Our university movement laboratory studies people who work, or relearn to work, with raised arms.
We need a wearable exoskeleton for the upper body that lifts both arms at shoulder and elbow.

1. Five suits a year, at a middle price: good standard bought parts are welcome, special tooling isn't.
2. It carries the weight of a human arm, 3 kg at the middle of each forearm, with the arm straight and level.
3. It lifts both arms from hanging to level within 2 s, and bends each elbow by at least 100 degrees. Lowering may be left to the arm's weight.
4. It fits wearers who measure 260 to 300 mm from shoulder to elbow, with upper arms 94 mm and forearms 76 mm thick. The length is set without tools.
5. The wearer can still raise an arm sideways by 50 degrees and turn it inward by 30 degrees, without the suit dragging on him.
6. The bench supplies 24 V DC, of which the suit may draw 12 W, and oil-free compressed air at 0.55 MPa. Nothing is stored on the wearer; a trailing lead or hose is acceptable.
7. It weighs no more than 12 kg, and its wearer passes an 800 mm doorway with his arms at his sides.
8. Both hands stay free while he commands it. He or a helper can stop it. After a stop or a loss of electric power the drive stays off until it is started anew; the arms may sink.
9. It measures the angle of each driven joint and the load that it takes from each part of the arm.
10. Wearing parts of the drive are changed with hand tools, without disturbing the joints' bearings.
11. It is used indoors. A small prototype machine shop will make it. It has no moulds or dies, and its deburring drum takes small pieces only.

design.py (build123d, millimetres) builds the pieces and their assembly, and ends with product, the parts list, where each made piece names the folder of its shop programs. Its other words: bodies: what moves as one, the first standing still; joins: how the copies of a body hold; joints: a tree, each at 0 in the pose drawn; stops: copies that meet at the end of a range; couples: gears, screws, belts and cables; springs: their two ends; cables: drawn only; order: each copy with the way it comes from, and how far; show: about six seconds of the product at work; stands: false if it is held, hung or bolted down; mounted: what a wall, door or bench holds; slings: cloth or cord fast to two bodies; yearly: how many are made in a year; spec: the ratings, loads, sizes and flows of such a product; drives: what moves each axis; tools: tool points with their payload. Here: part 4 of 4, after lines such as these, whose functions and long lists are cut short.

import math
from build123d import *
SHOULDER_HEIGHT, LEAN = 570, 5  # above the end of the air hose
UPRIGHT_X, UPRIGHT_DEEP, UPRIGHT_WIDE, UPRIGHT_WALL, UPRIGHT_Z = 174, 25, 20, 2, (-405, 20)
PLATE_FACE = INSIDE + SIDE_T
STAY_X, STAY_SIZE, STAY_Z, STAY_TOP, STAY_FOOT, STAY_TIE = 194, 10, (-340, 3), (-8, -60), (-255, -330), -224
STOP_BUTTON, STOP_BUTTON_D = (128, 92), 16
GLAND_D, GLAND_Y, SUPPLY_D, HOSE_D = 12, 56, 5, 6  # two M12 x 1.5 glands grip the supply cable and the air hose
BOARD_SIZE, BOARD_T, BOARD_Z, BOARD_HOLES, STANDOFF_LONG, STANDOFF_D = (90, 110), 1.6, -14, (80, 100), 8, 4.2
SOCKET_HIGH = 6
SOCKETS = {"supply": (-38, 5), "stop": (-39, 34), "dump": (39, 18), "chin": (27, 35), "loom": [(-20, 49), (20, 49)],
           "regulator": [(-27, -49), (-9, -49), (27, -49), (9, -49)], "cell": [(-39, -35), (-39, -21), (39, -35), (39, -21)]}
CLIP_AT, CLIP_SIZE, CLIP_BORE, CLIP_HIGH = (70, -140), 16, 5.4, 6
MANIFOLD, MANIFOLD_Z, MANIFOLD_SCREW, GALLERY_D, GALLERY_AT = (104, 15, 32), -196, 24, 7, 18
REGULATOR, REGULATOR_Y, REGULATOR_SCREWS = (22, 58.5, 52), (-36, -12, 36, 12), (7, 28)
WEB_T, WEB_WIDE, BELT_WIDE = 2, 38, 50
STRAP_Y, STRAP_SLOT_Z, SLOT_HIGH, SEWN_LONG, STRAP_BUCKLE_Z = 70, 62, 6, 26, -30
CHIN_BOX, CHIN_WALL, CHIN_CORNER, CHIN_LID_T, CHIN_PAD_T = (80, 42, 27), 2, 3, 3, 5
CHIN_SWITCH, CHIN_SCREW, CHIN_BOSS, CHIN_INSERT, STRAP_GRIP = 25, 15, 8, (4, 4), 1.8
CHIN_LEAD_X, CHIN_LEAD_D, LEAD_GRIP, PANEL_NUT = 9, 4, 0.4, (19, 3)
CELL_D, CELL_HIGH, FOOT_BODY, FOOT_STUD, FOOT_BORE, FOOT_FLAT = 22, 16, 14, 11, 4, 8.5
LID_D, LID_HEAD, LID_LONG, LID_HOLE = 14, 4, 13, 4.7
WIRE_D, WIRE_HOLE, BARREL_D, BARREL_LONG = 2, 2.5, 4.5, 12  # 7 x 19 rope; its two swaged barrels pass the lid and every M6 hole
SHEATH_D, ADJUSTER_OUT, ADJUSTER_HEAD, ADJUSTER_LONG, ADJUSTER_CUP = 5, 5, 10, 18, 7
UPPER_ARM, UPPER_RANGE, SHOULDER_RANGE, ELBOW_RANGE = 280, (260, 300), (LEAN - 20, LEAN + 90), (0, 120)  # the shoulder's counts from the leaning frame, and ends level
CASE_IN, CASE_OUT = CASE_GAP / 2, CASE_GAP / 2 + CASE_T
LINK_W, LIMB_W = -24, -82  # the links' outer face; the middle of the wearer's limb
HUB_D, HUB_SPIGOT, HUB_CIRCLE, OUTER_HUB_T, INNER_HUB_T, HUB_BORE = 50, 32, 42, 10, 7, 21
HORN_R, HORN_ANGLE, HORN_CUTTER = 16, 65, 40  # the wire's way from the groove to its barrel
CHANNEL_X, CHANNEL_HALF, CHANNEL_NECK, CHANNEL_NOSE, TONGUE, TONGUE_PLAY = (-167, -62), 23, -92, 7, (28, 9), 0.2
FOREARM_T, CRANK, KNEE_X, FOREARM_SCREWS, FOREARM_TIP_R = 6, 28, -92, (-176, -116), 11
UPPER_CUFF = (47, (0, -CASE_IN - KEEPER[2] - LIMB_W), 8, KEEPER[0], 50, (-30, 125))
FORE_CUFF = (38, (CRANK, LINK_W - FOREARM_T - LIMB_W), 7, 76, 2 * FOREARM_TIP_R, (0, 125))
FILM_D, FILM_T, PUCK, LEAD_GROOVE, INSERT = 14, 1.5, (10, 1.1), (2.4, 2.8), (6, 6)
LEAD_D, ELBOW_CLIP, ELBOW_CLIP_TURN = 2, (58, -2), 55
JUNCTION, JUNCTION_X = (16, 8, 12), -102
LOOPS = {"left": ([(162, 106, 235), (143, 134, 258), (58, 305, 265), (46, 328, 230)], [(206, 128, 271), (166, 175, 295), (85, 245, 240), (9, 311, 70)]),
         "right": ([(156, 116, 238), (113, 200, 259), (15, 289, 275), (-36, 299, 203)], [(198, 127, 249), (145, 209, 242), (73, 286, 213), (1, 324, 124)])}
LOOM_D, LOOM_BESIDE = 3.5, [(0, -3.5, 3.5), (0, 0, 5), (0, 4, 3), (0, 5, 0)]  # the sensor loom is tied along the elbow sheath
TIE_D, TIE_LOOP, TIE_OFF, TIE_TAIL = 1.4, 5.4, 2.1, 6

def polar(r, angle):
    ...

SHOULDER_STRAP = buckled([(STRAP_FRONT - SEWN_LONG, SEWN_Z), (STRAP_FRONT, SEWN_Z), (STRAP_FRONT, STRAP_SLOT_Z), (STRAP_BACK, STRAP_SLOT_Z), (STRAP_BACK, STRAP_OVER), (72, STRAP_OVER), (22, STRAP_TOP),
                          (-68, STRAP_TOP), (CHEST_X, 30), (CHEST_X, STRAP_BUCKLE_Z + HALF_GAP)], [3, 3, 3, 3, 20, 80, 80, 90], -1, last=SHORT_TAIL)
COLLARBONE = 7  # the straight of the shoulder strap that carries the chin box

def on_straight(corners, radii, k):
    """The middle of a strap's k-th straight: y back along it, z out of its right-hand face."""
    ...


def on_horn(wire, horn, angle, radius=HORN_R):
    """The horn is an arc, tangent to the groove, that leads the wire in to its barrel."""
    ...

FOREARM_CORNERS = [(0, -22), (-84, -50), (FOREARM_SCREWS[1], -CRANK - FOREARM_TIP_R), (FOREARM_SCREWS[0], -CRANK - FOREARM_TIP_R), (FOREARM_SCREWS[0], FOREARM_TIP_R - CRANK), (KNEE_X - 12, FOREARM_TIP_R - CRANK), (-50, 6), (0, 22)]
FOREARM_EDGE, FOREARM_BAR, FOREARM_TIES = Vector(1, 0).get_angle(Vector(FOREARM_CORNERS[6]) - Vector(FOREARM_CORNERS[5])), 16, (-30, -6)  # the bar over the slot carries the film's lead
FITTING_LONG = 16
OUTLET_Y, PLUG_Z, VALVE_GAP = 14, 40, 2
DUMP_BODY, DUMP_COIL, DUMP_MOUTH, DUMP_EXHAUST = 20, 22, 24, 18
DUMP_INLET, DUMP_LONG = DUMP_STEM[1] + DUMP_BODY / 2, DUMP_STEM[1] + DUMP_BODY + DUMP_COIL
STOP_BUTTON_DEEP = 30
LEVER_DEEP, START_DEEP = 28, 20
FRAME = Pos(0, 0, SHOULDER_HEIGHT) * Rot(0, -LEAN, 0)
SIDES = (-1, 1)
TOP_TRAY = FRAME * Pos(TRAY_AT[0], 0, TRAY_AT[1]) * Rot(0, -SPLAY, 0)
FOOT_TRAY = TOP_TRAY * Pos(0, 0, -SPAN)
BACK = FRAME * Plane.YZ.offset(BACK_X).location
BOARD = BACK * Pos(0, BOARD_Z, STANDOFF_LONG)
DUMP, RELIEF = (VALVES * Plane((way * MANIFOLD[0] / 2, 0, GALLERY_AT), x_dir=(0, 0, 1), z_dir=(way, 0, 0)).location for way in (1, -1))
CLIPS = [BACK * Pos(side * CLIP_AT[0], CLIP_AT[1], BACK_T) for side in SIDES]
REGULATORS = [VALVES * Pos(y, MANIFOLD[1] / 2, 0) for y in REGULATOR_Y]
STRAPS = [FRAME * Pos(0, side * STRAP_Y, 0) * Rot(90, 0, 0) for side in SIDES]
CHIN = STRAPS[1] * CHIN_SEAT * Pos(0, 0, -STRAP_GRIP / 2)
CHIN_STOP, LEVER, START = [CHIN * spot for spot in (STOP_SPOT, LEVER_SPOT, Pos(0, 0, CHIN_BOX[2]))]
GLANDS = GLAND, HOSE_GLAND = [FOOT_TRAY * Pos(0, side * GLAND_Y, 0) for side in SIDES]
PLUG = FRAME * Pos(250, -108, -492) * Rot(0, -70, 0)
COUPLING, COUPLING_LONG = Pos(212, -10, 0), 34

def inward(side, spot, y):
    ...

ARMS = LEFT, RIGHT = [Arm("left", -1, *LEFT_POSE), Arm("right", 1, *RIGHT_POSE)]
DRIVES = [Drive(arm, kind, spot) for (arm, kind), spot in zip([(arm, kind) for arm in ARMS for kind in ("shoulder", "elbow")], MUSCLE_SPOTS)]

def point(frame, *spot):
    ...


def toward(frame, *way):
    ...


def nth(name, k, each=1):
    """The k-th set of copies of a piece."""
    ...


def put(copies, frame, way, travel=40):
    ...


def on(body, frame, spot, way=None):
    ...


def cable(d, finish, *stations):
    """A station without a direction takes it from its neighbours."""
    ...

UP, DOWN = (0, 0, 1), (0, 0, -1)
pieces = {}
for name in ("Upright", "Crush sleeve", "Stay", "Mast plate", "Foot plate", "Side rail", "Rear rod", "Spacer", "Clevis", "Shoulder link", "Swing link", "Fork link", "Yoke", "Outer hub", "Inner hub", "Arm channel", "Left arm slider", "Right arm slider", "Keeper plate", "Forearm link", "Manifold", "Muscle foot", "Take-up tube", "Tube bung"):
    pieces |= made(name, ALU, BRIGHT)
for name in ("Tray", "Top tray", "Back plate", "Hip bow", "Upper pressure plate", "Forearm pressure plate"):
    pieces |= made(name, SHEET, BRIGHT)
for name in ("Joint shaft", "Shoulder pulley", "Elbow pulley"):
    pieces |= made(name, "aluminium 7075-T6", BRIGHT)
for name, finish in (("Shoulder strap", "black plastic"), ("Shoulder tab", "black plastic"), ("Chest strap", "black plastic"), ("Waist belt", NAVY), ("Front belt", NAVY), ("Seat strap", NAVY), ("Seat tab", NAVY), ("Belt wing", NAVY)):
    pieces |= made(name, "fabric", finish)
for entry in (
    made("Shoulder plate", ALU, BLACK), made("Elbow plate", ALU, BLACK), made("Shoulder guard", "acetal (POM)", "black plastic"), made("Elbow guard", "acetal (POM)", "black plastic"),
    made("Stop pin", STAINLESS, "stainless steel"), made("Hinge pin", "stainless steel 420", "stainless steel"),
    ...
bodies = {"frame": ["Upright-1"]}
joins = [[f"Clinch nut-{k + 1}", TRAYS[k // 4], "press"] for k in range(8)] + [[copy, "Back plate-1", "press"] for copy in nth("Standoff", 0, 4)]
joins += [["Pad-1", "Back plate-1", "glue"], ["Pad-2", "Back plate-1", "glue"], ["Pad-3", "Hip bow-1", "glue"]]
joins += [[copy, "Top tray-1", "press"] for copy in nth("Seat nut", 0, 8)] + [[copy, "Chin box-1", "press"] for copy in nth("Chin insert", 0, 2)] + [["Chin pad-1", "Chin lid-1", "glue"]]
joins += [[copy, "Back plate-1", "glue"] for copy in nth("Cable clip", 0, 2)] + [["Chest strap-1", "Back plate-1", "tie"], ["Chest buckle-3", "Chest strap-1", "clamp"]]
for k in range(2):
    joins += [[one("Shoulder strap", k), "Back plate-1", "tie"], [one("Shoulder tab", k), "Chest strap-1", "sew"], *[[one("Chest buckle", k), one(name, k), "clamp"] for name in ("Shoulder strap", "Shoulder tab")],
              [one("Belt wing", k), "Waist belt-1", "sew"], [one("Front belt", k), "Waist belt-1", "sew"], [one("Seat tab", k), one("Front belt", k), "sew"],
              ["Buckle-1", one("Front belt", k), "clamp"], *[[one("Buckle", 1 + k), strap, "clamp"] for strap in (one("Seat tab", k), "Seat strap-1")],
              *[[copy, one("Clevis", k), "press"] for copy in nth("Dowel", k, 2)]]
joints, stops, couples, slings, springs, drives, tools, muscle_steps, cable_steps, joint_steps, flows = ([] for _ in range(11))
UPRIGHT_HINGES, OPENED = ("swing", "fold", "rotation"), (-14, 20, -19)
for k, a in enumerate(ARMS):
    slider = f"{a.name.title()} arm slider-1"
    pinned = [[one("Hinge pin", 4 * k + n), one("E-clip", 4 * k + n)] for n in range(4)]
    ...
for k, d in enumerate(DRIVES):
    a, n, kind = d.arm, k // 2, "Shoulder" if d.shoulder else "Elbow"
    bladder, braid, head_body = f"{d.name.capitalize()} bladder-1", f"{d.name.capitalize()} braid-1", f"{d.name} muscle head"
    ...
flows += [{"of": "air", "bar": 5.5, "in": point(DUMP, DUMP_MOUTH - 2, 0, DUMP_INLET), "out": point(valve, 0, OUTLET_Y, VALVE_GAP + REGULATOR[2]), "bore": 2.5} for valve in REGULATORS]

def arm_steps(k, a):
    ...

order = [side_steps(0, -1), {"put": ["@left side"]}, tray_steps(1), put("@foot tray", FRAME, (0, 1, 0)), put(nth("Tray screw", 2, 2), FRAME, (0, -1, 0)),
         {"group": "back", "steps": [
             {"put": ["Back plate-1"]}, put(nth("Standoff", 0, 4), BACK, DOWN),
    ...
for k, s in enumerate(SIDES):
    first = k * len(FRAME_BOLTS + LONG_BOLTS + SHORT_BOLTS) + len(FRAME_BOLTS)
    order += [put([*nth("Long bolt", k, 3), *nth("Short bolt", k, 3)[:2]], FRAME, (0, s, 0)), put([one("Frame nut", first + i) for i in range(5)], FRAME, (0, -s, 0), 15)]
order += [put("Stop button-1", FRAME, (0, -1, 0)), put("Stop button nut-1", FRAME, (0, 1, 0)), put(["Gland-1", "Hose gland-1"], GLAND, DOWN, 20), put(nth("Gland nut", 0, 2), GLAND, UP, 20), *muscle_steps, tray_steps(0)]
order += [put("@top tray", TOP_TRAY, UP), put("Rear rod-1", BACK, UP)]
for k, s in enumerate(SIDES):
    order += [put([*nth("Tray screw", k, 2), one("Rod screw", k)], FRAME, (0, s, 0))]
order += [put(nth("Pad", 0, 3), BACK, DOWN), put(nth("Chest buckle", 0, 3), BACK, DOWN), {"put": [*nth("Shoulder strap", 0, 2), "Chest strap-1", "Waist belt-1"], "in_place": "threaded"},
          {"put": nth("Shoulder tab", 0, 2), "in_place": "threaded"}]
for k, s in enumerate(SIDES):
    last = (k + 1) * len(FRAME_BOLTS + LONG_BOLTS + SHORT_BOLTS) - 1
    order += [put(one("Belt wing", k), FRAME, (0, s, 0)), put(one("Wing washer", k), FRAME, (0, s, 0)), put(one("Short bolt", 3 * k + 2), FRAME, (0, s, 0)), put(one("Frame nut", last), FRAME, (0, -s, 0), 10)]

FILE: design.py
order += [put(nth("Buckle", 0, 3), BACK, DOWN), {"put": nth("Front belt", 0, 2), "in_place": "threaded"}, {"put": [*nth("Seat tab", 0, 2), "Seat strap-1"], "in_place": "threaded"},
          {"group": "chin box", "steps": [{"put": ["Chin box-1"]}, put(nth("Chin insert", 0, 2), CHIN, DOWN), put(["Stop button nut-2", "Switch nut-1"], CHIN, DOWN), put(["Stop button-2", "Command lever-1"], LEVER, UP),
                                          put("Start button-1", START, UP), put("Switch nut-2", START, DOWN)]},
          put("@chin box", CHIN, UP), put("Chin lid-1", CHIN, DOWN), put(nth("Chin screw", 0, 2), CHIN, DOWN), put("Chin pad-1", CHIN, DOWN),
          *arm_steps(0, LEFT), *arm_steps(1, RIGHT), *cable_steps, put(["Supply plug-1", "Air coupling-1"], BACK, UP)]

# Rails: 24 V 0.5 A from the bench supply, by the supply plug, its 2-core cable and the gland to J1 and the 1 A fuse.
#   The valve rail, 24 V 0.45 A, lies behind two stop buttons, the helper's on the mast (J2, its own lead) and the wearer's under his chin (J14), and behind the self-holding relay K1.
#   It feeds the four regulators and the dump valve; without it all of them vent.
#   K1 drops out at either stop, at a pull over 840 N, at an open lead of any load cell or film, and when the controller resets. It stays out until the start button (J14) is pressed anew.
#   Every start takes two presses. After the first, with all regulators held at 0 V, the controller feigns an overload; only if K1 then drops out does it take the second press as a start.
#   5 V 0.1 A comes from the board's converter, for the controller, the comparators and all sensors.
# Each muscle: a DAC channel, J4 to J7 and a 3-core lead to its regulator; a 4 mm tube from there to its foot; its load cell by a 3-core lead to J8 to J11.
# Dump valve: J3 and a 2-core lead; the 6 mm hose feeds it with oil-free air at 0.55 MPa, and the regulators give 0.5 at most.
# Command: J14 and an 8-core lead to the chin box. The wearer pulls the lever with his chin to lift and pushes it to lower; let go, the pressures hold. Lifting needs both of its poles.
# Each arm: J12 or J13 and a 6-core loom along the elbow sheath to its junction, then a lead to each of two angle sensors and two force sensors, all read by the ADC.
#   After the start each muscle carries just the suit's own arm, so that the cuffs lie against the limb. The films ask for nothing: while the lever is pulled they share out the air,
#   most to the cuff that bears most, and none to one that bears nothing or over 140 N. A film without load reads 0.45 V through its end-of-line resistor; under 0.2 V its lead is open.
# All fourteen sockets latch, and no two take the same plug.
cables = []


def socket(spot):
    return on("frame", BOARD, Vector(spot) + Vector(0, 0, BOARD_T + SOCKET_HIGH), UP)


def tie(before, station, after, beside):
    """A cable tie round the sheath at a station and the loom beside it, with its trimmed tail."""
    body, spot, _ = station
    way = ((spot - before[1]).normalized() + (after[1] - spot).normalized()).normalized()
    across = beside[1] - spot
    ring = Plane(spot, x_dir=across - way * way.dot(across), z_dir=way).location * Pos(TIE_OFF, 0)
    return cable(TIE_D, "black plastic", *[on(body, ring, polar(TIE_LOOP, angle), polar(1, angle + 90)) for angle in range(0, 361, 90)], on(body, ring, (TIE_LOOP, TIE_TAIL, 0)))


def loop_tie(body, frame, wide, high, tail=TIE_TAIL):
    """A cable tie round a bar of this section, which runs along the frame's z."""
    x, y = wide / 2 + TIE_D / 2, high / 2 + TIE_D / 2
    sides = [((x, 0), (0, 1), y), ((0, y), (-1, 0), x), ((-x, 0), (0, -1), y), ((0, -y), (1, 0), x)]
    stations = [on(body, frame, Vector(middle) + Vector(way) * end * (half - TIE_D / 2), Vector(way)) for middle, way, half in sides for end in (-1, 1)]
    return cable(TIE_D, "black plastic", *stations, on(body, frame, (x + tail, -y, 0)))


def back(*spot):
    """Across, up, and aft of the back plate."""
    return on("frame", BACK, spot)


for k, d in enumerate(DRIVES):
    a, s = d.arm, d.arm.side
    upper, cup = f"{a.name} upper arm", ADJUSTER_OUT + ADJUSTER_HEAD - ADJUSTER_CUP
    arch = list(zip(("frame", "frame", f"{a.name} link", f"{a.name} yoke"), a.mirrored(LOOPS[a.name][not d.shoulder])))
    loop = [on(body, FRAME, spot) for body, spot in arch]
    along = [] if d.shoulder else [on(upper, a.at(a.upper, 27), (-20, 22, 0)), on(upper, a.at(a.upper, 19), (-128, -27, 0)), on(d.case_body, a.at(d.case, 5), (122, -42, 0))]
    sheath = [on("frame", d.adjusters[0], (0, 0, cup), UP), on("frame", d.adjusters[0], (0, 0, cup + 14), UP), *loop, *along,
              on(d.case_body, d.adjusters[1], (0, 0, cup + 12), DOWN), on(d.case_body, d.adjusters[1], (0, 0, cup), DOWN)]
    touch = Vector(d.seat_spot) + d.heading * math.sqrt(Vector(d.seat_spot).length ** 2 - d.wire**2)
    early = LEAN if d.shoulder else 0  # the shoulder's wire is drawn as wound from a little before full flexion, which keeps its free arc short
    start = math.degrees(math.atan2(touch.Y, touch.X)) + (early - SHOULDER_RANGE[1] if d.shoulder else ELBOW_RANGE[1])  # what stays wound at full flexion
    first, way = d.horn
    bow = math.radians(d.range[1] - early) ** 3 / 3.5  # keeps a long arc of wire round in its groove
    wrap = [on(d.rotor_body, d.rotor, polar(d.wire + bow, start + 3 * way), polar(1, start + (93 + 12 * bow) * way)),
            *[on(d.rotor_body, d.rotor, on_horn(d.wire, d.horn, angle), polar(1, first + (angle + 90) * way)) for angle in (0, HORN_ANGLE / 2, HORN_ANGLE)], on(d.rotor_body, d.barrels[1], (0, 0, BARREL_LONG), UP)]
    cables += [cable(SHEATH_D, "black rubber", *sheath),
               cable(WIRE_D, "steel", on(f"{d.name} stopper", d.barrels[0], (0, 0, 0), UP), on(f"{d.name} muscle head", d.head, (0, 0, LID_HEAD), UP), *sheath, on(d.case_body, d.case, touch, d.heading), *wrap)]
    valve = REGULATORS[(0, 1, 3, 2)[k]]
    across, aft = REGULATOR_Y[(0, 1, 3, 2)[k]], 100 if d.shoulder else 130
    lane = s * (-1.3 if d.shoulder else 1.3)
    cables += [cable(4, "#1f3d3a plastic", on("frame", valve, (0, OUTLET_Y, VALVE_GAP + REGULATOR[2]), UP), back(across, -205, aft - 12), back(across + s * 4, -290, aft + 18),
                     on("frame", d.port, (0, 0, FITTING_LONG + 4), DOWN), on("frame", d.port, (0, 0, FITTING_LONG - 8), DOWN)),
               cable(2.5, "black rubber", socket(SOCKETS["regulator"][k]), back((SOCKETS["regulator"][k][0] + across) / 2, -80, 34 if d.shoulder else 42), on("frame", valve, (0, REGULATOR[1] + 10, PLUG_Z), (0, -1, 0))),
               cable(2.5, "#8c2f35 plastic", socket(SOCKETS["cell"][k]), back(s * (56 + 8 * (not d.shoulder)), -64, 34), *[on("frame", CLIPS[k // 2], (lane, y, CLIP_HIGH), (0, -1, 0)) for y in (10, -4)],
                     back(s * (82 + 4 * (not d.shoulder)), -184, 44), back(s * (66 if d.shoulder else 69), -260, 84), back(s * (65 if d.shoulder else 66), -318, 138 if d.shoulder else 186),
                     on("frame", d.cell * Rot(0, 0, 45 * s), (CELL_D / 2, 0, CELL_HIGH / 2), (-1, 0, 0)))]
    if not d.shoulder:
        x, y = SOCKETS["loom"][k // 2]
        beside = [on("frame", TOP_TRAY, (12, s * 32, -30), UP), on("frame", TOP_TRAY, (12, s * 35, 10)), on("frame", TOP_TRAY, (20, s * 88, 52)),
                  *[on(body, FRAME, spot + shift) for (body, spot), shift in zip(arch, a.mirrored(LOOM_BESIDE))],
                  on(upper, a.at(a.upper, 31.5), (-20, 22, 0)), on(upper, a.at(a.upper, 27), (-84, -8, 0)), on(upper, a.at(a.upper, 20), (JUNCTION_X, -CHANNEL_HALF, 0))]
        cables += [tie(*sheath[n + 1:n + 4], beside[n + 3]) for n in range(len(loop) + 1)]
        cables += [cable(LOOM_D, "light grey plastic", socket((x, y)), back(x + s * 10, 72, 50), *beside, on(upper, a.at(a.upper, JUNCTION[2] / 2), (JUNCTION_X - 4, -CHANNEL_HALF - 4, 0), (0, 0, s)))]

for a in ARMS:
    upper, slider, fore, rim, rear = f"{a.name} upper arm", f"{a.name} slider", f"{a.name} forearm", CASE_OUT + OUTER_HUB_T + 1.5, -CHANNEL_HALF - JUNCTION[1]

    def by(body, frame, x, y, w, way=None):
        return on(body, a.at(frame, w), (x, y, 0), way and (way[0], way[1], -a.side * way[2]))

    # A film's lead lies in the groove under the pressure plate as far as the cuff's upper end.
    films = [[on(body, film, (a.side * x, 0, LEAD_D / 2 - LEAD_GROOVE[1]), (a.side, 0, 0)) for x in (FILM_D / 2, sizes[3] / 2 + 2)] for body, film, sizes in zip((upper, fore), a.films, (UPPER_CUFF, FORE_CUFF))]
    # The forearm's lead is tied twice to its link, rounds the shaft's flange, and runs freely through a clip on the case; its slack lies in the bow below the junction.
    edge = a.at(a.fore, LINK_W - FOREARM_T / 2) * Location(FOREARM_CORNERS[6], FOREARM_EDGE)
    cables += [loop_tie(fore, edge * Pos(x, (LEAD_D - FOREARM_BAR) / 2) * Rot(0, 90 * -a.side, 0), FOREARM_T, FOREARM_BAR + LEAD_D, 2) for x in FOREARM_TIES]
    forearm_way = [by(fore, a.fore, -88, -7, -29), *[on(fore, edge, (x, LEAD_D / 2, 0), (1, 0, 0)) for x in FOREARM_TIES], by(slider, a.elbow, *list(polar(28, 90 - a.bend / 2))[:2], -21),
                   *[on(slider, a.clip, (0, a.side * y, CLIP_HIGH), (0, -a.side, 0)) for y in (4, -4)], by(slider, a.elbow, 94, -40, -24), by(upper, a.upper, -112, -56, -12)]
    cables += [
        cable(2, "black rubber", by(upper, a.upper, -10, -6, rim, (-10, -6, 0)), by(upper, a.upper, -24, -14, rim), by(upper, a.upper, -50, -30, 12), by(upper, a.upper, -80, -42, 9), by(upper, a.upper, -92, -42, 4),
              by(upper, a.upper, JUNCTION_X + 5, rear, 3, (0, 1, 0))),
        cable(2, "black rubber", by(slider, a.elbow, 10, -6, rim, (10, -6, 0)), by(slider, a.elbow, 24, -14, rim), by(slider, a.elbow, 52, -30, 12), by(slider, a.elbow, 110, -56, 10), by(upper, a.upper, -116, -50, 5),
              by(upper, a.upper, JUNCTION_X - 4, rear, 3, (0, 1, 0))),
        cable(2, "black rubber", *films[0], by(upper, a.upper, -88, -52, -56), by(upper, a.upper, -92, -46, -16), by(upper, a.upper, JUNCTION_X + 5, rear, -3, (0, 1, 0))),
        cable(2, "#b8323c plastic", *films[1], by(fore, a.fore, -86, -32, -58), *forearm_way, by(upper, a.upper, JUNCTION_X - 4, rear, -3, (0, 1, 0)))]

# The chin box's lead lies on the right shoulder strap, tied to it twice.
lead_at, lead_y = (CHIN_LEAD_X, STRAP_GRIP + CHIN_LEAD_D / 2 - LEAD_GRIP), STRAP_Y - CHIN_LEAD_X
over_strap = [on("frame", FRAME, (x, lead_y, z), (math.cos(math.radians(slope)), 0, math.sin(math.radians(slope))))
              for x, z, slope in ((-61.5, 117.6, 33), (-16, 131, 0), (-8.7, 131, 0), (46.8, 109.7, -42), (67.5, 91.1, -42), (82, 86, 0), (108, 86, 0))]
cables += [cable(CHIN_LEAD_D, "black rubber", *[on("frame", CHIN, (lead_at[0], y, lead_at[1]), (0, 1, 0)) for y in (CHIN_SCREW - 4, CHIN_BOX[1] / 2)], *over_strap, back(44, 62, 40),
                 on("frame", BOARD, (*SOCKETS["chin"], BOARD_T + SOCKET_HIGH), DOWN)),
           *[loop_tie("frame", STRAPS[1] * on_straight(*SHOULDER_STRAP, COLLARBONE - n) * Pos(0, 0, CHIN_LEAD_D / 2) * Rot(-90, 0, 0), WEB_WIDE, WEB_T + CHIN_LEAD_D, 2) for n in (1, 2)]]
for switch, deep, way in ((CHIN_STOP, STOP_BUTTON_DEEP, [(-8, -6, 4), (-20, -15, 9)]), (LEVER, LEVER_DEEP, [(13, -4, 4), (20, -15, 9)]), (START, START_DEEP, [(4, 4, 3)])):
    cables += [cable(1.6, "black rubber", on("frame", CHIN, (lead_at[0], CHIN_SCREW - 4, lead_at[1]), (0, -1, 0)), *[on("frame", CHIN, spot) for spot in way], on("frame", switch, (0, 0, -deep), UP))]

# A black tie binds each stay to its upright below half height.
tied = (UPRIGHT_X - UPRIGHT_DEEP / 2, STAY_X + STAY_SIZE / 2)
cables += [loop_tie("frame", FRAME * Pos(sum(tied) / 2, s * (PLATE_FACE + UPRIGHT_WIDE / 2), STAY_TIE), tied[1] - tied[0], UPRIGHT_WIDE, 14) for s in SIDES]

cables += [
    cable(HOSE_D, "#1b2b2c plastic", on("frame", DUMP, (DUMP_MOUTH - 10, 0, DUMP_INLET), (1, 0, 0)), on("frame", DUMP, (DUMP_MOUTH + 2, 0, DUMP_INLET), (1, 0, 0)), back(58, -232, 116),
          on("frame", HOSE_GLAND, (0, 0, 30), DOWN), on("frame", HOSE_GLAND, (0, 0, -30), DOWN), back(30, -470, 140), on("frame", COUPLING, (0, 0, COUPLING_LONG), DOWN)),
    cable(4, "#5f8582 plastic", *[on("frame", DUMP, (0, y - DUMP_EXHAUST, DUMP_INLET), (0, -1, 0)) for y in (9, -1)], back(62, -162, 34), back(55, -184, 48), back(50, -340, 56),
          back(42, -480, 126), back(36, -556, 138)),  # the exhaust hangs open below the frame
    cable(3, "black rubber", socket(SOCKETS["dump"]), back(66, -16, 44), back(108, -140, 28), back(117, MANIFOLD_Z + 12, 21), on("frame", DUMP, (0, 0, DUMP_LONG), DOWN)),
    cable(3, "#b8323c plastic", socket(SOCKETS["stop"]), back(-50, 46, 38), back(-72, 78, 24), on("frame", inward(-1, STOP_BUTTON, PLATE_FACE), (0, 0, STOP_BUTTON_DEEP), DOWN)),
    cable(SUPPLY_D, "#b8605c plastic", socket(SOCKETS["supply"]), back(-54, -34, 58), back(-54, -200, 94), on("frame", GLAND, (0, 0, 24), DOWN), on("frame", GLAND, (0, 0, -30), DOWN),
          back(-92, -437, 158), on("frame", PLUG, (14, 0, 0), (-1, 0, 0)))]

ARM_JOINTS = ("abduction", *UPRIGHT_HINGES, "shoulder", "elbow")


def both_arms(*angles):
    return {f"{a.name} {joint}": angle - posed for a in ARMS for joint, angle, posed in zip(ARM_JOINTS, angles, (0, *a.hinges, a.flexion, a.bend))}


product = {
    "name": "Two-arm muscle suit: wearable shoulder and elbow exoskeleton with air muscles",
    "yearly": 5,
    "pieces": pieces,
    "bodies": bodies,
    "joins": joins,
    "joints": joints,
    "stops": stops,
    "couples": couples,
    "slings": slings,
    "springs": springs,
    "drives": drives,
    "tools": tools,
    "cables": cables,
    "order": order,
    "show": [
        {"move": both_arms(0, -7, 103, -6, 15, 20), "seconds": 1.2},
        {"move": both_arms(0, 8, 74, 28, 35, 105), "seconds": 1.3},
        {"move": both_arms(0, -1, 91, 10, 85, 40), "seconds": 1.4},
        {"move": both_arms(40, -7, 95, 2, 60, 60), "seconds": 1.2},
        {"move": {f"{a.name} {joint}": 0 for a in ARMS for joint in ARM_JOINTS}, "seconds": 1.4}],
    "stands": False,
    "mounted": nth("Pad", 0, 2),  # worn: the harness holds these pads against the back
    "spec": {"grams": 9000,
             "volts": 24, "watts": 12, "flows": flows, "mates": [["Manifold-1", "G1/8"]],
             "loads": [{"in": "Manifold-1", "bar": 7},
                       {"on": "Forearm cuff-1", "newtons": 130, "at": point(LEFT.films[1], 0, 0, 0), "way": toward(LEFT.films[1], *DOWN)},  # the elbow's peak of 19 N m, 146 from its axis
                       {"on": "Sheath seat-1", "newtons": 750, "way": toward(TOP_TRAY, *DOWN)}, {"on": "Muscle foot-1", "newtons": 750, "way": toward(FOOT_TRAY, *UP)}]},
}
